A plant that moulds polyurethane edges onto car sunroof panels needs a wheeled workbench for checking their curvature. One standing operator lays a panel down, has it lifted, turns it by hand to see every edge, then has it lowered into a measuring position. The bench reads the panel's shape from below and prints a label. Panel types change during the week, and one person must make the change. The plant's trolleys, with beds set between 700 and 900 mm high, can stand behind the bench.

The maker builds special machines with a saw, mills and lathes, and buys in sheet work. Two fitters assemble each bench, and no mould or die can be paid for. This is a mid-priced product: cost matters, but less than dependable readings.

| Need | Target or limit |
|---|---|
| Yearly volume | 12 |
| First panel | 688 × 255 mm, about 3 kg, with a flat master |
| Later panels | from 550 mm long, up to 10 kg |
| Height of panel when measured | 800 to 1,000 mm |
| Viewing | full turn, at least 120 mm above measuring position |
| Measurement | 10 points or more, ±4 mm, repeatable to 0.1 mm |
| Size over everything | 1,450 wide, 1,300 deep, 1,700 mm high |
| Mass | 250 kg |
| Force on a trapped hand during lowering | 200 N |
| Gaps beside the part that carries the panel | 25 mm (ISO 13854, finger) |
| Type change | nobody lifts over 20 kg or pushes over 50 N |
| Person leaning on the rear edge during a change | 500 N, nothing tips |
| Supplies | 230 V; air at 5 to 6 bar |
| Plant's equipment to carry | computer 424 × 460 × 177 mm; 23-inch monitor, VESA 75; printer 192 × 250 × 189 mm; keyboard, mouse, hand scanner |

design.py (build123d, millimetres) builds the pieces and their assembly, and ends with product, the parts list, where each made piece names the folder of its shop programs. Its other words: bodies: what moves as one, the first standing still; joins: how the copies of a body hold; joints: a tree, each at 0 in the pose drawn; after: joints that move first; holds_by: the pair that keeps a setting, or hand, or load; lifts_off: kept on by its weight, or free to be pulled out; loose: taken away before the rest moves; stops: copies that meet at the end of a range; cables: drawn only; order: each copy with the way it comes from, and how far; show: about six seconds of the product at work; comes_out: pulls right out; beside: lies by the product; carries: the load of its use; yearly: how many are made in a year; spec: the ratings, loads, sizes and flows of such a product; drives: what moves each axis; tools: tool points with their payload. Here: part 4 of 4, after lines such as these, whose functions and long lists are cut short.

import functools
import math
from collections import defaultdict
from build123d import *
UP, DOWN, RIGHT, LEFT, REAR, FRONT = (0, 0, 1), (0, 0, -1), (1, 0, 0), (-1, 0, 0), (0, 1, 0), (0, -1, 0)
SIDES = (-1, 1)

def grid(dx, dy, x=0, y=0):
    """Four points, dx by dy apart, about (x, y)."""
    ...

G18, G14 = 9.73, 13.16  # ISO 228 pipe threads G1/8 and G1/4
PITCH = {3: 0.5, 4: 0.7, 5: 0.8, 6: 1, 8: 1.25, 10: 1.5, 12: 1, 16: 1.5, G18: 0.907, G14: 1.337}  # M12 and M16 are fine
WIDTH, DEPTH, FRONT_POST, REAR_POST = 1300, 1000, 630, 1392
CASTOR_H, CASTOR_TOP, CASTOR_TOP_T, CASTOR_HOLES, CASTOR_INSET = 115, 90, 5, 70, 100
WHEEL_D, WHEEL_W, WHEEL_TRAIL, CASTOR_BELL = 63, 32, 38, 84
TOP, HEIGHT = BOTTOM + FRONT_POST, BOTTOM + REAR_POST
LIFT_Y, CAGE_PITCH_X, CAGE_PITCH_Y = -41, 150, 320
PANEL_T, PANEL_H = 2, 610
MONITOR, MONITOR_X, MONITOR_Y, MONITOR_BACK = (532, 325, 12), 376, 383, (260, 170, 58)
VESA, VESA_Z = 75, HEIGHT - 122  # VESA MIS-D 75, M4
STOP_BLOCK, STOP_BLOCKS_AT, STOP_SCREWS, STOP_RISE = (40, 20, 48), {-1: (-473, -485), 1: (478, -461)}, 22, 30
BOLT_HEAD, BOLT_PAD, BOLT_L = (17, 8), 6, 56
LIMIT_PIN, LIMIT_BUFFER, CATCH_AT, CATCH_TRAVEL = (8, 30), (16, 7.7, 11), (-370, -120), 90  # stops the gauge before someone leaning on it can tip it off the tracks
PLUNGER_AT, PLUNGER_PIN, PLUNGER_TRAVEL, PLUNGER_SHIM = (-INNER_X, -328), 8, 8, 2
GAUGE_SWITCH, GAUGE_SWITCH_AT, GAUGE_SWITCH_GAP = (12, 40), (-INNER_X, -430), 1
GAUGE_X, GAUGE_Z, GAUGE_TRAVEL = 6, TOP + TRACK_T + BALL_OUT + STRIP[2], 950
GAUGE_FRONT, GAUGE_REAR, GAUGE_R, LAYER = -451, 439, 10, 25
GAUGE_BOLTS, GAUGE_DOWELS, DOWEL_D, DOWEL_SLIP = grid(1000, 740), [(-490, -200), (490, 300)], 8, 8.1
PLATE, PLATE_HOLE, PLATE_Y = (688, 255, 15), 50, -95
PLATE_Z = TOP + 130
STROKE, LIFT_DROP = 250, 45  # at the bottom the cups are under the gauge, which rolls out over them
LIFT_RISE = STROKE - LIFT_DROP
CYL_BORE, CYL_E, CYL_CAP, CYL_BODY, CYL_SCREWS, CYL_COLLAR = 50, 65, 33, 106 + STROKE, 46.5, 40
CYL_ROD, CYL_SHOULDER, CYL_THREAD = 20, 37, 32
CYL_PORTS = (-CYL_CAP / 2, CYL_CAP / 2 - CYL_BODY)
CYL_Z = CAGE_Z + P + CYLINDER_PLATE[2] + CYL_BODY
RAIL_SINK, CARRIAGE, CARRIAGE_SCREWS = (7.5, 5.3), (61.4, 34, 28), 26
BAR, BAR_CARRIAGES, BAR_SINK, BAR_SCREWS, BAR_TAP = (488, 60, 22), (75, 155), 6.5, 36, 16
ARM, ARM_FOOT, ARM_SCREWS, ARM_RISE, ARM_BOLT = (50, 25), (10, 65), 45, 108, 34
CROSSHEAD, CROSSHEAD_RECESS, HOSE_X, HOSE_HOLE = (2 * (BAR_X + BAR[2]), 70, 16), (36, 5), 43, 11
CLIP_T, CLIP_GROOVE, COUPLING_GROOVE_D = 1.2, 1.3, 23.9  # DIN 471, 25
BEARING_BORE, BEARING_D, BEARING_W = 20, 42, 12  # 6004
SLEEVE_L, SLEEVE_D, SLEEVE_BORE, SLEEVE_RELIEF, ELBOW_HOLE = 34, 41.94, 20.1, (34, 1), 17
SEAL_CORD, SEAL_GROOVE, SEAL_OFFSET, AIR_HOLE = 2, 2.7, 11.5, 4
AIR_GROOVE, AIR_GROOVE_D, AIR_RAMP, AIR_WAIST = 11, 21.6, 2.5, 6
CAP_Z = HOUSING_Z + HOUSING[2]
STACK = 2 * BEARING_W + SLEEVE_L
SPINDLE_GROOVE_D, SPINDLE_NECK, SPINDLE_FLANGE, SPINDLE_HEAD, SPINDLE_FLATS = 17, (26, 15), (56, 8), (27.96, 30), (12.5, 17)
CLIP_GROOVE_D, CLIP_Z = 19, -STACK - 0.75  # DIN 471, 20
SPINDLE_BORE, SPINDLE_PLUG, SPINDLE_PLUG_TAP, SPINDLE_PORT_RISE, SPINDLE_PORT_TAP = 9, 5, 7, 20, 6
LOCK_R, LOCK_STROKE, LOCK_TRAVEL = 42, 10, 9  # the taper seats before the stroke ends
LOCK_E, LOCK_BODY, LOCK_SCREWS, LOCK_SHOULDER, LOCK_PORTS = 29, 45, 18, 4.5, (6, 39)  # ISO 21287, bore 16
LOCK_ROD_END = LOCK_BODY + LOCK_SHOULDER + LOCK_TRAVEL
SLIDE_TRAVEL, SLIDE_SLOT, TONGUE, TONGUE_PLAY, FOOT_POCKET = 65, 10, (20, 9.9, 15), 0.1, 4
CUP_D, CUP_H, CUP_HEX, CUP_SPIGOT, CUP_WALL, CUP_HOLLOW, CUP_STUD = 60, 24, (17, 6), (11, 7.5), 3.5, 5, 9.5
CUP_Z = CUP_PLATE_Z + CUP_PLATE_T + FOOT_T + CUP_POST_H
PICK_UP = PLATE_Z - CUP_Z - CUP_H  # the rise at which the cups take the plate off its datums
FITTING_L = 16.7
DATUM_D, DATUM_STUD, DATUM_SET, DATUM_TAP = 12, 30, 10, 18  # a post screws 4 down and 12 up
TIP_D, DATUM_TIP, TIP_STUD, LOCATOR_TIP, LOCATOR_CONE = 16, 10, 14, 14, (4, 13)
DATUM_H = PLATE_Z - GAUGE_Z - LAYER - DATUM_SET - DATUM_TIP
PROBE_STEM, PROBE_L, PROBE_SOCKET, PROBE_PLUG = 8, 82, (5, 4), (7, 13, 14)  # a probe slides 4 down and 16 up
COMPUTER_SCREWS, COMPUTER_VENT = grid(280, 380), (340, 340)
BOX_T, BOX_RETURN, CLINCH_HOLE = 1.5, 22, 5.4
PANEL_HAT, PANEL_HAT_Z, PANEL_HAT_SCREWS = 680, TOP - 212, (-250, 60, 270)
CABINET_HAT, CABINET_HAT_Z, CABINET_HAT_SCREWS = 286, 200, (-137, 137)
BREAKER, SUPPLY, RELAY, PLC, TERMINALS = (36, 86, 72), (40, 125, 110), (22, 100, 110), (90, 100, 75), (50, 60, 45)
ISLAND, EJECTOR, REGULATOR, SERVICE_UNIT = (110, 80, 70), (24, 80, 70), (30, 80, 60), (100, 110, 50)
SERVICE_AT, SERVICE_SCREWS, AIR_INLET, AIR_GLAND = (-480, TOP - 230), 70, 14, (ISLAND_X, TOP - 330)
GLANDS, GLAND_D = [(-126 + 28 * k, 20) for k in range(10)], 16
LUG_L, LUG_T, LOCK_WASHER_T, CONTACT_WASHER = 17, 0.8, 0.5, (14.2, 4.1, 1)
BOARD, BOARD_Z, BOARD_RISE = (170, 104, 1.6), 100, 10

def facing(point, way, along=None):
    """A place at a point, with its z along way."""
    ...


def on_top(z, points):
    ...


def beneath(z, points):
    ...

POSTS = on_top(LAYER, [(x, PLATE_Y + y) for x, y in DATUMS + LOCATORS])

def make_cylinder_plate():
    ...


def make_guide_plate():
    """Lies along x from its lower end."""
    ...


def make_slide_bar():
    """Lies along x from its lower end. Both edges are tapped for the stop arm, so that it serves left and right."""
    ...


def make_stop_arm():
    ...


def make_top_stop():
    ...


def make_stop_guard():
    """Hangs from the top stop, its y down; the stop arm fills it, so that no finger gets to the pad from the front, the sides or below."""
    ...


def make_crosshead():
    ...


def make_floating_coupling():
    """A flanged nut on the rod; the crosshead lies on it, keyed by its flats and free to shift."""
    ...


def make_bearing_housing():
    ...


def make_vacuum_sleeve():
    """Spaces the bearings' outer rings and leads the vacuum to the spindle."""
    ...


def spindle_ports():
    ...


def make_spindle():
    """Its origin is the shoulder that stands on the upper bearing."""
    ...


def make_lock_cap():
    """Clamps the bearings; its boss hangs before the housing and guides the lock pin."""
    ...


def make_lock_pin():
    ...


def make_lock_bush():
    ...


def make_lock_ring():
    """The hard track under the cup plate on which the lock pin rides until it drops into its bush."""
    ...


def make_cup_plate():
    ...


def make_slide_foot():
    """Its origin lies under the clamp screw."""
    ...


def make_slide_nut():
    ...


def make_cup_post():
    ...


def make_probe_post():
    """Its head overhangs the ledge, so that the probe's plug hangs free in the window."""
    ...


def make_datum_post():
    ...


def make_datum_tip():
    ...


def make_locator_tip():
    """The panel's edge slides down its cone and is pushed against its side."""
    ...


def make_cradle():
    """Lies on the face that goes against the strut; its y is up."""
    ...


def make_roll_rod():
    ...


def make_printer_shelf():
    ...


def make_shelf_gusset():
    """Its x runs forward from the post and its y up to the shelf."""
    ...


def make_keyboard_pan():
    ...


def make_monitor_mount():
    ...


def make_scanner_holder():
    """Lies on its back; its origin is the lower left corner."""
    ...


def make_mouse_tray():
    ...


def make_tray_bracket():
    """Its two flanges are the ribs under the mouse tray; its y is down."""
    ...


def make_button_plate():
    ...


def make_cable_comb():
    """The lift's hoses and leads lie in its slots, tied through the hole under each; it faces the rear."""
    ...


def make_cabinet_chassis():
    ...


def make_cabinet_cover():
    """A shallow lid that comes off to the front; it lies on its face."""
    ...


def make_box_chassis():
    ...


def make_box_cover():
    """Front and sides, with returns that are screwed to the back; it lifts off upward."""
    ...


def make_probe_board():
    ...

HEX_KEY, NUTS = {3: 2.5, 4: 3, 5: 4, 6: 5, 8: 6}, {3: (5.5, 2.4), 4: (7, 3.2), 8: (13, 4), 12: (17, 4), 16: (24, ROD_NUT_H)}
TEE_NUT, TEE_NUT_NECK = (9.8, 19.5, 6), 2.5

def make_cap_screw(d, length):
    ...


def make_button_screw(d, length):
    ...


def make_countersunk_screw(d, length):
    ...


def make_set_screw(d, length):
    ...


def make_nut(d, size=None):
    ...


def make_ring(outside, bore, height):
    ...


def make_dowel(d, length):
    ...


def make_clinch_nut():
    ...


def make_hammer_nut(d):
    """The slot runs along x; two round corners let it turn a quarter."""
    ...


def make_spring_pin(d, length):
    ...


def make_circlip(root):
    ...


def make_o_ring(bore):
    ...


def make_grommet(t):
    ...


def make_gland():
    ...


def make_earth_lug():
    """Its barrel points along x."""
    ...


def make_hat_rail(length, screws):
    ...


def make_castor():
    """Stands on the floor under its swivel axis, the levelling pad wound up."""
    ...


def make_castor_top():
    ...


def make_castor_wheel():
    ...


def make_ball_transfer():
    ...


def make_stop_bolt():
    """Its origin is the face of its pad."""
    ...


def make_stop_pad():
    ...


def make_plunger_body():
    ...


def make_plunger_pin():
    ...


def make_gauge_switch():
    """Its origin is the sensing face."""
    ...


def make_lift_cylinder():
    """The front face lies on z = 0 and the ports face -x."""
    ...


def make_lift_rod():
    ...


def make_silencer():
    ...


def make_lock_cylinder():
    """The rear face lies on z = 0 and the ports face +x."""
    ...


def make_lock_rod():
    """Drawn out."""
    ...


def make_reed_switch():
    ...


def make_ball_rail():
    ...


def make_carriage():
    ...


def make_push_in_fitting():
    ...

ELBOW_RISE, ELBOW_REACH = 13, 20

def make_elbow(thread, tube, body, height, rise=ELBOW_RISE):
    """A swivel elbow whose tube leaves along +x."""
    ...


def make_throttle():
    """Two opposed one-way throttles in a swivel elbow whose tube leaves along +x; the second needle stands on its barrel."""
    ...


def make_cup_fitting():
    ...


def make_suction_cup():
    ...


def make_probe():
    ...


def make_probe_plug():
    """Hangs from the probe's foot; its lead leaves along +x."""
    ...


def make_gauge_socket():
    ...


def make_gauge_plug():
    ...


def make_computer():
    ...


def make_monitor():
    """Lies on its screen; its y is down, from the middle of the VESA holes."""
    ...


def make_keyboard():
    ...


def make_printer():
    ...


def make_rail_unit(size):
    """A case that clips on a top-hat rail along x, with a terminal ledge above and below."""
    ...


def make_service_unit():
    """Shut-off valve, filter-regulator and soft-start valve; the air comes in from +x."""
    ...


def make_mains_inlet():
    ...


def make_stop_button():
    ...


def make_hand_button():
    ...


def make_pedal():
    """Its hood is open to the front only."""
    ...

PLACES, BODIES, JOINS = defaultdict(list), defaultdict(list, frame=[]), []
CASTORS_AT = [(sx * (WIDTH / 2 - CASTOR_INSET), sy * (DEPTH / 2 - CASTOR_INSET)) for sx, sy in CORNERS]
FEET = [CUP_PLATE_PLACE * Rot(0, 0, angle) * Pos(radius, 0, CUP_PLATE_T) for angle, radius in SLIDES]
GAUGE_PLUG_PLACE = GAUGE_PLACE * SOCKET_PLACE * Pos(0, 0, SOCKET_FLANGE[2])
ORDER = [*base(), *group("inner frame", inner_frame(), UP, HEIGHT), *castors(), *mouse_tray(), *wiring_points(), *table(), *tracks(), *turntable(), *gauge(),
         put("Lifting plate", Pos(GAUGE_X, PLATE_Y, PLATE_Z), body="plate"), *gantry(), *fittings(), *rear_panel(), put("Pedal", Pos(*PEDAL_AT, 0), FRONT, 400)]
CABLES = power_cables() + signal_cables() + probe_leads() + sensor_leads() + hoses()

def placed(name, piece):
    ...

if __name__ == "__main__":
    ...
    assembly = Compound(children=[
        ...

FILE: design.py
        *placed("Cylinder plate", make_cylinder_plate()),  # Cylinder plate
        *placed("Guide plate", make_guide_plate()),  # Guide plate
        *placed("Slide bar", make_slide_bar()),  # Slide bar
        *placed("Stop arm", make_stop_arm()),  # Stop arm
        *placed("Top stop", make_top_stop()),  # Top stop
        *placed("Stop guard", make_stop_guard()),  # Stop guard
        *placed("Crosshead", make_crosshead()),  # Crosshead
        *placed("Floating coupling", make_floating_coupling()),  # Floating coupling
        *placed("Bearing housing", make_bearing_housing()),  # Bearing housing
        *placed("Vacuum sleeve", make_vacuum_sleeve()),  # Vacuum sleeve
        *placed("Spindle", make_spindle()),  # Spindle
        *placed("Lock cap", make_lock_cap()),  # Lock cap
        *placed("Lock pin", make_lock_pin()),  # Lock pin
        *placed("Lock bush", make_lock_bush()),  # Lock bush
        *placed("Lock ring", make_lock_ring()),  # Lock ring
        *placed("Cup plate", make_cup_plate()),  # Cup plate
        *placed("Slide foot", make_slide_foot()),  # Slide foot
        *placed("Slide nut", make_slide_nut()),  # Slide nut
        *placed("Cup post", make_cup_post()),  # Cup post
        *placed("Probe post", make_probe_post()),  # Probe post
        *placed("Datum post", make_datum_post()),  # Datum post
        *placed("Datum tip", make_datum_tip()),  # Datum tip
        *placed("Locator tip", make_locator_tip()),  # Locator tip
        *placed("Cradle", make_cradle()),  # Cradle
        *placed("Roll rod", make_roll_rod()),  # Roll rod
        *placed("Printer shelf", make_printer_shelf()),  # Printer shelf
        *placed("Shelf gusset", make_shelf_gusset()),  # Shelf gusset
        *placed("Keyboard pan", make_keyboard_pan()),  # Keyboard pan
        *placed("Monitor mount", make_monitor_mount()),  # Monitor mount
        *placed("Scanner holder", make_scanner_holder()),  # Scanner holder
        *placed("Mouse tray", make_mouse_tray()),  # Mouse tray
        *placed("Tray bracket", make_tray_bracket()),  # Tray bracket
        *placed("Button plate", make_button_plate()),  # Button plate
        *placed("Cable comb", make_cable_comb()),  # Cable comb
        *placed("Cabinet chassis", make_cabinet_chassis()),  # Cabinet chassis
        *placed("Cabinet cover", make_cabinet_cover()),  # Cabinet cover
        *placed("Box chassis", make_box_chassis()),  # Box chassis
        *placed("Box cover", make_box_cover()),  # Box cover
        *placed("Probe board", make_probe_board()),  # Probe board
        *placed("Clinch nut", make_clinch_nut()),  # Clinch nut
        *placed("Circlip", make_circlip(CLIP_GROOVE_D)),  # Circlip
        *placed("Coupling circlip", make_circlip(COUPLING_GROOVE_D)),  # Coupling circlip
        *placed("Earth lug", make_earth_lug()),  # Earth lug
        *placed("Castor", make_castor()),  # Castor
        *placed("Castor top", make_castor_top()),  # Castor top
        *placed("Castor wheel", make_castor_wheel()),  # Castor wheel
        *placed("Ball transfer", make_ball_transfer()),  # Ball transfer
        *placed("Stop bolt", make_stop_bolt()),  # Stop bolt
        *placed("Stop pad", make_stop_pad()),  # Stop pad
        *placed("Plunger body", make_plunger_body()),  # Plunger body
        *placed("Plunger pin", make_plunger_pin()),  # Plunger pin
        *placed("Catch body", make_plunger_body()),  # Catch body
        *placed("Catch pin", make_plunger_pin()),  # Catch pin
        *placed("Gauge switch", make_gauge_switch()),  # Gauge switch
        *placed("Lift cylinder", make_lift_cylinder()),  # Lift cylinder
        *placed("Lift rod", make_lift_rod()),  # Lift rod
        *placed("Silencer", make_silencer()),  # Silencer
        *placed("Lock cylinder", make_lock_cylinder()),  # Lock cylinder
        *placed("Lock rod", make_lock_rod()),  # Lock rod
        *placed("Reed switch", make_reed_switch()),  # Reed switch
        *placed("Ball rail", make_ball_rail()),  # Ball rail
        *placed("Carriage", make_carriage()),  # Carriage
        *placed("Push-in fitting", make_push_in_fitting()),  # Push-in fitting
        *placed("Cup fitting", make_cup_fitting()),  # Cup fitting
        *placed("Suction cup", make_suction_cup()),  # Suction cup
        *placed("Probe", make_probe()),  # Probe
        *placed("Probe plug", make_probe_plug()),  # Probe plug
        *placed("Gauge socket", make_gauge_socket()),  # Gauge socket
        *placed("Gauge plug", make_gauge_plug()),  # Gauge plug
        *placed("Computer", make_computer()),  # Computer
        *placed("Monitor", make_monitor()),  # Monitor
        *placed("Keyboard", make_keyboard()),  # Keyboard
        *placed("Printer", make_printer()),  # Printer
        *placed("Service unit", make_service_unit()),  # Service unit
        *placed("Mains inlet", make_mains_inlet()),  # Mains inlet
        *placed("Stop button", make_stop_button()),  # Stop button
        *placed("Hand button", make_hand_button()),  # Hand button
        *placed("Pedal", make_pedal()),  # Pedal
        *placed("Nut M3", make_nut(3)),  # Nut M3
        *placed("Nut M4", make_nut(4)),  # Nut M4
        *placed("Lock nut M8", make_nut(8)),  # Lock nut M8
        *placed("Rod nut", make_nut(16)),  # Rod nut
        *placed("Washer M8", make_ring(16, 8.4, 1.6)),  # Washer M8
        *placed("Housing pin", make_spring_pin(4, 16)),  # Housing pin
        *placed("Switch nut", make_nut(12)),  # Switch nut
        *placed("Probe set screw", make_set_screw(4, 6)),  # Probe set screw
        *placed("Plunger shim", make_ring(22, 16.1, PLUNGER_SHIM)),  # Plunger shim
        *placed("Dowel 8x80", make_dowel(DOWEL_D, 80)),  # Dowel 8x80
        *placed("Limit pin", make_spring_pin(*LIMIT_PIN)),  # Limit pin
        *placed("Limit buffer", make_ring(*LIMIT_BUFFER)),  # Limit buffer
        *placed("Bearing outer ring", make_ring(BEARING_D, 27.1, BEARING_W)),  # Bearing outer ring
        *placed("Bearing inner ring", make_ring(27, BEARING_BORE, BEARING_W)),  # Bearing inner ring
        *placed("Spindle seal", make_o_ring(SPINDLE_GROOVE_D)),  # Spindle seal
        *placed("Screw plug", make_set_screw(10, SPINDLE_PLUG)),  # Screw plug
        *placed("Standoff", make_nut(3, (5.5, BOARD_RISE))),  # Standoff
        *placed("Cable gland", make_gland()),  # Cable gland
        *placed("Gland nut", make_nut(GLAND_D, (22, 5))),  # Gland nut
        *placed("Box grommet", make_grommet(BOX_T)),  # Box grommet
        *placed("Panel grommet", make_grommet(PANEL_T)),  # Panel grommet
        *placed("Panel rail", make_hat_rail(PANEL_HAT, PANEL_HAT_SCREWS)),  # Panel rail
        *placed("Cabinet rail", make_hat_rail(CABINET_HAT, CABINET_HAT_SCREWS)),  # Cabinet rail
        *placed("Throttle", make_throttle()),  # Throttle
        *placed("Vacuum elbow", make_elbow(G18, 6, 12, 28, HOSE_X - SLEEVE_D / 2)),  # Vacuum elbow
        *placed("Breaker", make_rail_unit(BREAKER)),  # Breaker
        *placed("Power supply", make_rail_unit(SUPPLY)),  # Power supply
        *placed("Safety relay", make_rail_unit(RELAY)),  # Safety relay
        *placed("Controller", make_rail_unit(PLC)),  # Controller
        *placed("Terminal block", make_rail_unit(TERMINALS)),  # Terminal block
        *placed("Valve island", make_rail_unit(ISLAND)),  # Valve island
        *placed("Lift regulator", make_rail_unit(REGULATOR)),  # Lift regulator
        *placed("Balance valve", make_rail_unit(REGULATOR)),  # Balance valve
        *placed("Vacuum ejector", make_rail_unit(EJECTOR)),  # Vacuum ejector
        *placed("Stop button ring", make_ring(29, 22, 6)),  # Stop button ring
        *placed("Earth lock washer", make_ring(8, 4.3, LOCK_WASHER_T)),  # Earth lock washer
        *placed("Earth contact washer", make_ring(*CONTACT_WASHER)),  # Earth contact washer
        *placed("Hammer nut M4", make_hammer_nut(4)),  # Hammer nut M4
        *placed("Hammer nut M6", make_hammer_nut(6)),  # Hammer nut M6
        *placed("Hammer nut M8", make_hammer_nut(8)),  # Hammer nut M8
        *placed("Button screw M3x6", make_button_screw(3, 6)),  # Button screw M3x6
        *placed("Button screw M3x10", make_button_screw(3, 10)),  # Button screw M3x10
        *placed("Button screw M4x8", make_button_screw(4, 8)),  # Button screw M4x8
        *placed("Button screw M4x10", make_button_screw(4, 10)),  # Button screw M4x10
        *placed("Button screw M6x12", make_button_screw(6, 12)),  # Button screw M6x12
        *placed("Button screw M6x16", make_button_screw(6, 16)),  # Button screw M6x16
        *placed("Button screw M6x20", make_button_screw(6, 20)),  # Button screw M6x20
        *placed("Frame screw M10x25", make_button_screw(10, 25)),  # Frame screw M10x25
        *placed("Cap screw M4x16", make_cap_screw(4, 16)),  # Cap screw M4x16
        *placed("Cap screw M4x20", make_cap_screw(4, 20)),  # Cap screw M4x20
        *placed("Cap screw M4x30", make_cap_screw(4, 30)),  # Cap screw M4x30
        *placed("Cap screw M4x35", make_cap_screw(4, 35)),  # Cap screw M4x35
        *placed("Cap screw M5x16", make_cap_screw(5, 16)),  # Cap screw M5x16
        *placed("Cap screw M5x55", make_cap_screw(5, 55)),  # Cap screw M5x55
        *placed("Cap screw M6x12", make_cap_screw(6, 12)),  # Cap screw M6x12
        *placed("Cap screw M6x16", make_cap_screw(6, 16)),  # Cap screw M6x16
        *placed("Cap screw M6x25", make_cap_screw(6, 25)),  # Cap screw M6x25
        *placed("Cap screw M8x16", make_cap_screw(8, 16)),  # Cap screw M8x16
        *placed("Cap screw M8x20", make_cap_screw(8, 20)),  # Cap screw M8x20
        *placed("Cap screw M8x30", make_cap_screw(8, 30)),  # Cap screw M8x30
        *placed("Cap screw M8x40", make_cap_screw(8, 40)),  # Cap screw M8x40
        *placed("Cap screw M8x60", make_cap_screw(8, 60)),  # Cap screw M8x60
        *placed("Cap screw M8x70", make_cap_screw(8, 70)),  # Cap screw M8x70
        *placed("Cap screw M8x90", make_cap_screw(8, 90)),  # Cap screw M8x90
        *placed("Cap screw M8x140", make_cap_screw(8, 140)),  # Cap screw M8x140
        *placed("Countersunk screw M5x20", make_countersunk_screw(5, 20)),  # Countersunk screw M5x20
    ])


# ---------------------------------------------------------------- product

def made(material, finish, *names):
    return {name: {"folder": name.lower().replace(" ", "_"), "material": material, "finish": finish} for name in names}


def unit(sold_as, material, finish, grams, *threads):
    return {"bought": sold_as, "material": material, "finish": finish, "grams": grams, "threads": [t for like in threads for t in like]}


def threads(d, places, depth, male=False, pitch=None):
    return [{"male": male, "d": d, "pitch": pitch or PITCH[d], "from": at.position, "to": (at * Pos(0, 0, -depth)).position} for at in places]


def stud(d, length, top=0, pitch=None):
    return threads(d, [Pos(0, 0, top)], length, True, pitch)


def tapped(d, depth, top, pitch=None):
    return threads(d, [Pos(0, 0, top)], depth, False, pitch)


EXTRUDED, MACHINED, SHEET = "aluminium 6063-T6", "aluminium 6061-T6", "aluminium 5052-H32"
TOOLING_BOARD = "MDF"
BRIGHT, BLACK, SLATE, STEEL, CASE = "anodised aluminium", "#2e2c31 anodised aluminium", "#666d75 anodised aluminium", "zinc steel", "#d8d6f2 paint"
SCREW_STANDARDS = {"Cap": "ISO4762", "Button": "ISO7380", "Frame": "ISO7380", "Countersunk": "ISO10642", "Set": "ISO4026"}
LIFT_CYLINDER = "ISO air cylinder 50 x 250, low-friction seals, magnetic piston, 1178 N at 6 bar"
LOCK_CYLINDER = "short-stroke air cylinder ISO 21287, bore 16, stroke 10, magnetic piston, 121 N at 6 bar"
BALL_RAIL = "profile rail and carriage 15, standard, 400 long, 11.4 kN"
PLUNGER = "index plunger M16x1.5, pin 8, travel 8, with rest position"
CATCH = "index plunger M16x1.5, pin 8, travel 8, no rest position"
CASTOR = "levelling swivel castor, 63 x 32 nylon, plate 90 x 90, 250 kg"
STOP_BOLT = "stopper bolt M8 with polyurethane pad"
CUP = "vacuum suction cup 60 mm, flat, silicone, G1/4 male, 95 N"

PIECES = {
    **made(EXTRUDED, BRIGHT, "Cage upright"),
    **made(EXTRUDED, "#d6dbf4 anodised aluminium", "Front post", "Rear post", "Long rail", "Side rail", "Floor rail", "Cross beam", "Gantry beam", "Strut", "Tray arm", "Tray bar", "Cage rail", "Cage tie"),
    **made(EXTRUDED, BLACK, "Black post"),
    **made(MACHINED, BRIGHT, "Floor plate", "Castor plate", "Pillar", "Track prop", "Slotted bracket", "Crosshead", "Bearing housing", "Lock cap", "Slide foot", "Cable comb"),
    **made(MACHINED, "yellow paint", "Button plate"),
    **made(MACHINED, "#d6dbf4 anodised aluminium", "Gauge base"),
    **made(MACHINED, SLATE, "Left track", "Right track", "Table plate", "Cylinder plate", "Stop arm", "Top stop"),
    **made(MACHINED, BLACK, "Slide bar", "Bracket leg", "Cup post"),
    **made(MACHINED, "#8e8e8e anodised aluminium", "Cup plate", "Probe post"),
    **made(MACHINED, "#8a8440 anodised aluminium", "Guide plate"),
    **made(MACHINED, "#e01010 anodised aluminium", "Roll rod"),
    **made(MACHINED, "#f4bcf0 anodised aluminium", "Cradle"),
    **made("acetal (POM)", "white plastic", "Datum tip", "Locator tip"),
    **made("steel C45", "blackened steel", "Side guide", "Stop block", "Slide nut", "Spindle"),
    **made("free-cutting steel 11SMnPb30", STEEL, "Corner pad", "Datum post", "Floating coupling"),
    **made("mild steel S235", "blackened steel", "Corner plate"),
    **made("wear steel 450 HB", "steel", "Wear strip"),
    **made("spring steel", "steel", "Lock ring"),
    **made("tool steel O1", "steel", "Lock pin", "Lock bush"),
    **made("brass C360", "brass", "Vacuum sleeve"),
    **made(TOOLING_BOARD, "#f2f2f2 paint", "Gauge layer", "Gauge top"),
    **made(MACHINED, BRIGHT, "Lifting plate"),
    **made(SHEET, "#8f8a86 paint", "Rear panel"),
    **made(SHEET, "#bdbdbd paint", "Keyboard pan", "Monitor mount", "Cabinet chassis", "Cabinet cover"),
    **made(SHEET, "#dcdadc paint", "Box chassis", "Box cover"),
    **made(SHEET, CASE, "Scanner holder"),
    **made(SHEET, "yellow paint", "Stop guard"),
    **made("steel DC01", "#f1ece4 paint", "Mouse tray", "Tray bracket"),
    **made("mild steel S235", "#7d7a7d paint", "Printer shelf", "Shelf gusset"),
    **made("FR4", "green plastic", "Probe board"),
    **{name: {"bought": f"{SCREW_STANDARDS[name.split()[0]]} {name.split()[-1]}", "finish": "blackened steel"} for name in PLACES if " screw M" in name},
    **{f"Hammer nut M{d}": unit(f"hammer nut for profile 45, slot 10, M{d}, steel", "mild steel", STEEL, 7, tapped(d, TEE_NUT[2] + TEE_NUT_NECK, TEE_NUT_NECK)) for d in (4, 6, 8)},
    "Nut M3": {"bought": "ISO4032 M3"}, "Nut M4": {"bought": "ISO4032 M4"}, "Lock nut M8": {"bought": "ISO4035 M8"}, "Rod nut": {"bought": "ISO4035 M16x1.5"},
    "Washer M8": {"bought": "ISO7089 M8"}, "Clinch nut": {"bought": "CLINCH M4"},
    "Dowel 8x80": {"bought": "ISO2338 8x80"},
    "Housing pin": unit("spring pin ISO 8752 4 x 16", "spring steel", "blackened steel", 0.9),
    "Limit pin": unit("spring pin ISO 8752 8 x 30", "spring steel", "blackened steel", 6.7),
    "Limit buffer": unit("polyurethane buffer sleeve 16 x 7.7 x 11", "polyurethane rubber", "black rubber", 2),
    "Plunger shim": unit("support washer DIN 988 16 x 22 x 2", "steel", "steel", 3),
    "Probe set screw": unit("nylon-tipped set screw M4 x 6", "steel", "blackened steel", 0.3, stud(4, 5)),
    "Bearing outer ring": {"bought": "BEARING 6004"}, "Bearing inner ring": {"bought": "BEARING 6004"},
    "Spindle seal": {"bought": f"ORING {SPINDLE_GROOVE_D}x{SEAL_CORD}"},
    "Circlip": {**unit("circlip DIN 471 20 x 1.2", "spring steel", "blackened steel", 1.3), "flexible": True},
    "Coupling circlip": {**unit("circlip DIN 471 25 x 1.2", "spring steel", "blackened steel", 1.9), "flexible": True},
    "Screw plug": unit("screw plug M10 x 1 with sealing coat", "steel", STEEL, 3, stud(10, SPINDLE_PLUG, pitch=1)),
    "Standoff": unit("hexagon standoff M3 x 10, brass", "brass", "nickel", 2, tapped(3, BOARD_RISE, BOARD_RISE)),
    "Earth lug": unit("tinned crimp lug M4 for earth wire, 1.5 to 2.5 mm2", "copper", "tin", 1),
    "Earth lock washer": unit("toothed lock washer DIN 6798 A4.3", "steel", STEEL, 0.2),
    "Earth contact washer": unit("serrated contact washer NF E 25-511 L, M4", "spring steel", STEEL, 1.1),
    "Cable gland": unit("cable gland M16 x 1.5, polyamide", "PA6", "grey plastic", 7, stud(GLAND_D, 8)),
    "Gland nut": unit("gland lock nut M16 x 1.5, polyamide", "PA6", "grey plastic", 2, tapped(GLAND_D, 5, 5)),
    "Box grommet": unit("rubber grommet 30 x 24 x 1.5", "rubber", "black rubber", 3),
    "Panel grommet": unit("rubber grommet 30 x 24 x 2", "rubber", "black rubber", 3),
    "Panel rail": unit("top-hat rail EN 60715 35 x 7.5, 680 long", "steel", "blackened steel", 240),
    "Cabinet rail": unit("top-hat rail EN 60715 35 x 7.5, 286 long", "steel", STEEL, 100),
    "Castor top": unit(CASTOR, "steel", STEEL, 320), "Castor": unit(CASTOR, "aluminium", "#b4b2b4 paint", 630), "Castor wheel": unit(CASTOR, "PA6", "white plastic", 110),
    "Ball transfer": unit("ball transfer unit 15, cup 24, rim 31, steel ball, 50 kg", "steel", STEEL, 48),
    "Stop bolt": unit(STOP_BOLT, "steel", STEEL, 32, stud(8, BOLT_L - BOLT_PAD - BOLT_HEAD[1], -BOLT_PAD - BOLT_HEAD[1])), "Stop pad": unit(STOP_BOLT, "polyurethane", "white plastic", 2),
    "Plunger body": unit(PLUNGER, "steel", "blackened steel", 35, stud(16, 26)), "Plunger pin": unit(PLUNGER, "hardened steel", "black plastic", 35),
    "Catch body": unit(CATCH, "steel", "blackened steel", 35, stud(16, 26)), "Catch pin": unit(CATCH, "hardened steel", "black plastic", 35),
    "Gauge switch": unit("inductive proximity switch M12 x 1, flush, range 2, 24 V 0.1 A", "brass", "nickel", 25, stud(*GAUGE_SWITCH)),
    "Switch nut": unit("sensor lock nut M12 x 1", "brass", "nickel", 4, tapped(12, NUTS[12][1], NUTS[12][1])),
    "Lift cylinder": unit(LIFT_CYLINDER, "aluminium", BRIGHT, 1590, threads(8, beneath(-CYL_BODY, grid(CYL_SCREWS, CYL_SCREWS)), 16), threads(G14, [facing((-CYL_E / 2, 0, z), LEFT) for z in CYL_PORTS], 10)),
    "Lift rod": unit(LIFT_CYLINDER, "chromed steel C45", "chrome", 990, stud(16, CYL_THREAD, CYL_SHOULDER + CYL_THREAD)),
    "Silencer": unit("flat sintered silencer G1/4", "brass", "brass", 12, stud(G14, 7)),
    "Throttle": unit("dual one-way throttle elbow, separate needles for inflow and outflow, G1/4, 8 mm tube, 350 l/min", "brass", "nickel", 85, stud(G14, 6)),
    "Lock cylinder": unit(LOCK_CYLINDER, "aluminium", BRIGHT, 81, threads(4, on_top(LOCK_BODY, grid(LOCK_SCREWS, LOCK_SCREWS)), 9), threads(5, [facing((LOCK_E / 2, 0, z), RIGHT) for z in LOCK_PORTS], 5)),
    "Lock rod": unit(LOCK_CYLINDER, "stainless steel", "stainless steel", 14, tapped(4, 10, LOCK_ROD_END)),
    "Reed switch": unit("clip-in cylinder reed switch 24 V 0.1 A", "PA6", "black plastic", 2),
    "Ball rail": unit(BALL_RAIL, "hardened steel", "steel", 580),
    "Carriage": unit(BALL_RAIL, "hardened steel", "#6c7490 paint", 180, threads(4, on_top(CARRIAGE[2], grid(CARRIAGE_SCREWS, CARRIAGE_SCREWS)), 6)),
    "Push-in fitting": unit("push-in pneumatic fitting M5, 4 mm tube, straight, 10 bar", "brass", "nickel", 8, stud(5, 4)),
    "Vacuum elbow": unit("long push-in pneumatic elbow R1/8 with sealing coat, 6 mm tube", "brass", "nickel", 18, stud(G18, 6)),
    "Cup fitting": unit(CUP, "aluminium", BLACK, 8, stud(G14, CUP_STUD)), "Suction cup": unit(CUP, "silicone rubber", "#b01818 rubber", 13),
    "Probe": unit("plunger potentiometer probe, stem 8, travel 10, 5 kilohm, spring 0.7 N, M5 socket at its foot", "stainless steel", "stainless steel", 20, stud(*PROBE_SOCKET, pitch=0.5)),
    "Probe plug": unit("angled sensor plug M5 x 0.5, 3 poles, keyed, with coupling ring", "PA6", "black plastic", 3, tapped(PROBE_SOCKET[0], PROBE_SOCKET[1] + 1, 0, 0.5)),
    "Gauge socket": unit("flanged multipole socket, 37 ways, keyed, 3 A", "PA6", "grey plastic", 25),
    "Gauge plug": unit("multipole plug with hood, 37 ways, keyed, 3 A", "PA6", "grey plastic", 45),
    "Computer": unit("industrial computer 4U, 230 V 250 W", "steel", CASE, 11000, threads(4, beneath(0, COMPUTER_SCREWS), 8)),
    "Monitor": unit("monitor 23 inch, VESA 75, 230 V 25 W", "ABS", CASE, 3200, threads(4, on_top(MONITOR[2] + MONITOR_BACK[2], grid(VESA, VESA)), 10)),
    "Keyboard": unit("wireless keyboard", "ABS", "white plastic", 500),
    "Printer": unit("label printer 230 V 60 W", "ABS", CASE, 2100),
    "Breaker": unit("residual-current breaker 230 V 6 A 30 mA with rail clip", "PA6", "light grey plastic", 200),
    "Power supply": unit("power supply 230 V to 24 V 5 A with rail clip", "aluminium", "aluminium", 600),
    "Safety relay": unit("safety relay 24 V, two channels each for stop button, two-hand control and pedal, with rail clip", "PA6", "yellow plastic", 190),
    "Controller": unit("programmable controller 24 V, 8 inputs, 6 outputs of 0.5 A, with rail clip", "PC-ABS", "dark grey plastic", 370),
    "Terminal block": unit("terminal block, 10 ways with earth, 24 A, with rail clip", "PA6", "grey plastic", 110),
    "Valve island": unit("solenoid valve island 24 V 4 W: 3/2 dump valve, 5/3 valve on a pilot check plate with bleed button, 5/2 valve, with rail clip", "aluminium", "aluminium", 750),
    "Lift regulator": unit("lockable air pressure regulator to 3 bar, set to 2.5 bar, with rail clip", "aluminium", "aluminium", 150),
    "Balance valve": unit("precision back-pressure air regulator, set to 0.35 bar, with rail clip", "aluminium", "aluminium", 150),
    "Vacuum ejector": unit("vacuum ejector with normally open suction valve, blow-off valve, check valve and vacuum switch, 24 V 2 W, with rail clip", "PA6", "black plastic", 180),
    "Service unit": unit("air service unit G1/4: lockable valve, filter-regulator, soft start", "aluminium", "aluminium", 620, threads(4, beneath(0, [(s * SERVICE_SCREWS / 2, 0) for s in SIDES]), 10)),
    "Mains inlet": unit("mains inlet IEC C14 with two-pole switch and fuse, 250 V 10 A", "PA6", "black plastic", 30),
    "Stop button": unit("emergency stop button 22 mm, 40 mm head, twist release, 2 NC", "PA6", "red plastic", 56, stud(22, 16, pitch=1.5)),
    "Stop button ring": unit("fixing ring nut M22 x 1.5", "PA6", "black plastic", 3, tapped(22, 6, 6, 1.5)),
    "Hand button": unit("two-hand control push button 22 mm, 1 NO + 1 NC, 24 V 2 A", "PA6", "black plastic", 45, stud(22, 16, pitch=1.5)),
    "Pedal": unit("hold-to-run foot switch with hood, two contacts, 24 V 2 A", "ABS", "black plastic", 540),
}
PIECES["Gauge base"]["threads"] = threads(8, POSTS, LAYER)
PIECES["Datum post"]["threads"] = stud(8, DATUM_STUD) + tapped(6, DATUM_TAP, DATUM_H)
PIECES["Stop block"]["threads"] = threads(8, [facing((0, STOP_BLOCK[1] / 2, STOP_RISE), REAR)], STOP_BLOCK[1])
PIECES["Stop arm"]["threads"] = threads(8, [facing((ARM_BOLT, ARM[1] / 2, BAR[2] / 2), REAR)], ARM[1])
PIECES["Vacuum sleeve"]["threads"] = threads(G18, [facing((SLEEVE_D / 2, 0, SLEEVE_L / 2), RIGHT)], (SLEEVE_D - AIR_GROOVE_D) / 2)
PIECES["Datum tip"]["threads"] = PIECES["Locator tip"]["threads"] = stud(6, TIP_STUD)

product = {
    "name": "Curvature workbench with lifting, sliding and positioning mechanism",
    "yearly": 12,
    "pieces": PIECES,
    "bodies": BODIES,
    "joins": JOINS,  # the screws of lift and turntable, the lock pin and the posts' tips also have threadlocker
    "joints": [
        {"name": "lift", "type": "slide", "on": "frame", "moves": "lift", "at": [0, LIFT_Y, CYL_Z], "axis": UP, "range": [-LIFT_DROP, LIFT_RISE]},
        {"name": "lock", "type": "slide", "on": "lift", "moves": "lock", "at": [0, LIFT_Y - LOCK_R, CAP_Z], "axis": DOWN, "range": [0, LOCK_TRAVEL]},
        # Turned by hand; the pin rides on the lock ring and drops in at 0, where the cup plate fits the window.
        {"name": "turntable", "type": "hinge", "on": "lift", "moves": "turntable", "at": [0, LIFT_Y, CAP_Z], "axis": UP, "after": {"lift": LIFT_RISE, "lock": LOCK_TRAVEL}, "holds_by": ["Lock pin-1", "Lock bush-1"]},
        *[{"name": f"slide {k}", "type": "slide", "on": "turntable", "moves": f"slide {k}", "at": foot.position, "axis": -Plane(foot).x_dir, "range": [0, SLIDE_TRAVEL],
           "holds_by": [f"Slide nut-{k}", "Cup plate-1"]} for k, foot in enumerate(FEET, 1)],
        # The plate lies on the gauge's datums by its own weight; the cups lift it off them and turn it
        {"name": "plate", "type": "turn-slide", "on": "gauge", "moves": "plate", "at": [0, LIFT_Y, PLATE_Z], "axis": UP, "range": [0, LIFT_RISE - PICK_UP], "after": {"plate.slide": LIFT_RISE - PICK_UP}, "loose": True},
        {"name": "plunger", "type": "slide", "on": "frame", "moves": "plunger", "at": [*PLUNGER_AT, TOP], "axis": DOWN, "range": [0, PLUNGER_TRAVEL], "holds_by": ["Plunger body-1", "Plunger pin-1"]},
        {"name": "catch", "type": "slide", "on": "frame", "moves": "catch", "at": [*CATCH_AT, TOP], "axis": DOWN, "range": [0, PLUNGER_TRAVEL], "holds_by": ["Catch body-1", "Catch pin-1"]},
        {"name": "plug", "type": "slide", "on": "gauge", "moves": "plug", "at": GAUGE_PLUG_PLACE.position, "axis": REAR, "range": [0, 20], "loose": True},
        # With the lift right down the gauge rolls back to the catch; with that pulled and its plug out, it rolls on onto a trolley
        {"name": "gauge", "type": "slide", "on": "frame", "moves": "gauge", "at": [GAUGE_X, 0, GAUGE_Z], "axis": REAR, "range": [0, GAUGE_TRAVEL],
         "after": {"lift": -LIFT_DROP, "plunger": PLUNGER_TRAVEL, "catch": PLUNGER_TRAVEL}, "lifts_off": True, "comes_out": True, "holds_by": ["Plunger pin-1", "Wear strip-1"]},
        *[{"name": f"swivel {k}", "type": "hinge", "on": "frame", "moves": f"swivel {k}", "at": [x, y, CASTOR_H - CASTOR_TOP_T], "axis": UP} for k, (x, y) in enumerate(CASTORS_AT, 1)],
        *[{"name": f"wheel {k}", "type": "hinge", "on": f"swivel {k}", "moves": f"wheel {k}", "at": [x - WHEEL_TRAIL, y, WHEEL_D / 2], "axis": REAR} for k, (x, y) in enumerate(CASTORS_AT, 1)],
    ],
    "stops": [
        {"joint": "lift", "at": -LIFT_DROP, "between": ["Lift rod-1", "Lift cylinder-1"]}, {"joint": "lift", "at": LIFT_RISE, "between": ["Stop pad-1", "Top stop-1"]},
        {"joint": "lock", "at": 0, "between": ["Lock pin-1", "Lock bush-1"]}, {"joint": "lock", "at": LOCK_TRAVEL, "between": ["Lock rod-1", "Lock cylinder-1"]},
        *[{"joint": f"slide {k}", "at": at, "between": [f"Slide nut-{k}", "Cup plate-1"]} for k in (1, 2, 3, 4) for at in (0, SLIDE_TRAVEL)],
        *[{"joint": name.lower(), "at": at, "between": [f"{name} pin-1", f"{name} body-1"]} for name in ("Plunger", "Catch") for at in (0, PLUNGER_TRAVEL)],
        {"joint": "gauge", "at": 0, "between": ["Gauge base-1", "Stop pad-3"]},
    ],
    "drives": [
        # Upward only, rated at the regulator's 2.5 bar and peak at its 3 bar; the brake is the valve island's pilot check plate, which shuts the air in
        {"joint": "lift", "by": ["Lift cylinder-1", "Lift rod-1"], "rated": 490, "peak": 589, "speed": 150, "brake": True},
        {"joint": "lock", "by": ["Lock cylinder-1", "Lock rod-1"], "rated": 100, "peak": 121, "speed": 50},  # at 5 and 6 bar
    ],
    "tools": [{"on": "Suction cup-1", "at": [GAUGE_X, PLATE_Y, CUP_Z + CUP_H], "payload_kg": 10}],  # the load lies on all four cups
    # 230 V, 6 A, all terminals inside the cabinet: inlet with switch and fuse > breaker > power supply and terminal block > computer, monitor and printer.
    # Earth: inlet > the cabinet's stud > terminal block > power supply and the rear panel's stud > frame and floor plate.
    # 24 V, 5 A: power supply > controller, safety relay and probe board.
    # Stop button, both hand buttons and the pedal go to the safety relay, each by its own lead; it feeds the controller's valve outputs.
    # Dump valve: one coil; lift: 5/3 valve, two coils; lock: 5/2 valve, one coil; vacuum: ejector, two coils; 0.04 A each, by one cable to each unit.
    # Inputs: two from the relay, two reed switches on the lift cylinder, one on the lock cylinder and the gauge switch, each by its own lead; the vacuum switch by the ejector's cable.
    # 5 V, 0.1 A: probe board > trunk > gauge socket > twelve probes; the board and the controller talk to the computer by their data leads.
    # Air, 5 to 6 bar: service unit > dump valve > lock valve, ejector and lift regulator > lift valve, which exhausts through the balance valve. Vacuum: ejector > sleeve > spindle > four cups.
    # The lift moves only with the gauge home. It rises while the pedal is held; at the top, the pedal turns the vacuum on and draws the lock pin.
    # It sinks only while both hand buttons are held, the pin is home and the vacuum blown off: nothing but its weight holds the panel on its datums.
    # Its 116 N sink against 69 N of balance: it closes with 47 N, or 145 N under the full payload, less about 25 N of friction.
    # The throttle's inflow needle is set to 150 mm/s with the lift empty, its outflow needle to 150 mm/s with the panel on the cups.
    # The stop button drops the dump valve and the lift valve; the lift then stands on the air under its piston, and a hand can raise it.
    "cables": CABLES,
    "order": ORDER,
    "show": [
        {"move": {"lift": PICK_UP}, "seconds": 0.4}, {"move": {"lift": LIFT_RISE, "plate.slide": LIFT_RISE - PICK_UP}, "seconds": 1},
        {"move": {"lock": LOCK_TRAVEL}, "seconds": 0.2}, {"move": {"turntable": 360, "plate.turn": 360}, "seconds": 1.8}, {"move": {"lock": 0}, "seconds": 0.2},
        {"move": {"lift": PICK_UP, "plate.slide": 0}, "seconds": 1}, {"move": {"lift": -LIFT_DROP}, "seconds": 0.7},
        *[{"move": {f"slide {k}": at for k in (1, 2, 3, 4)}, "seconds": 0.4} for at in (SLIDE_TRAVEL, 0)],
        {"move": {"plunger": PLUNGER_TRAVEL}, "seconds": 0.1}, *[{"move": {"gauge": at}, "seconds": 0.8} for at in (CATCH_TRAVEL, 0)], {"move": {"plunger": 0}, "seconds": 0.1},
        {"move": {"lift": 0}, "seconds": 0.3},
    ],
    "carries": [{"on": [f"Suction cup-{k}" for k in (1, 2, 3, 4)], "newtons": 100}, {"on": [f"Datum tip-{k}" for k in (1, 2, 3)], "newtons": 100}],
    "beside": ["Pedal-1"],
    "spec": {"grams": 225000, "size": [WIDTH, None, HEIGHT], "volts": 230, "watts": 400,
             "work": [{"drive": "lift", "by": "fluid", "out": "lift", "travel": STROKE, "newtons": 100, "rated": 490}],
             "flows": [{"of": "air", "bar": 1, "in": [HOSE_X, LIFT_Y, CAP_Z - STACK / 2 - ELBOW_REACH + 2], "out": (Pos(0, LIFT_Y, CAP_Z) * spindle_ports()[0] * Pos(0, 0, FITTING_L - 2)).position, "bore": 2}]},
}
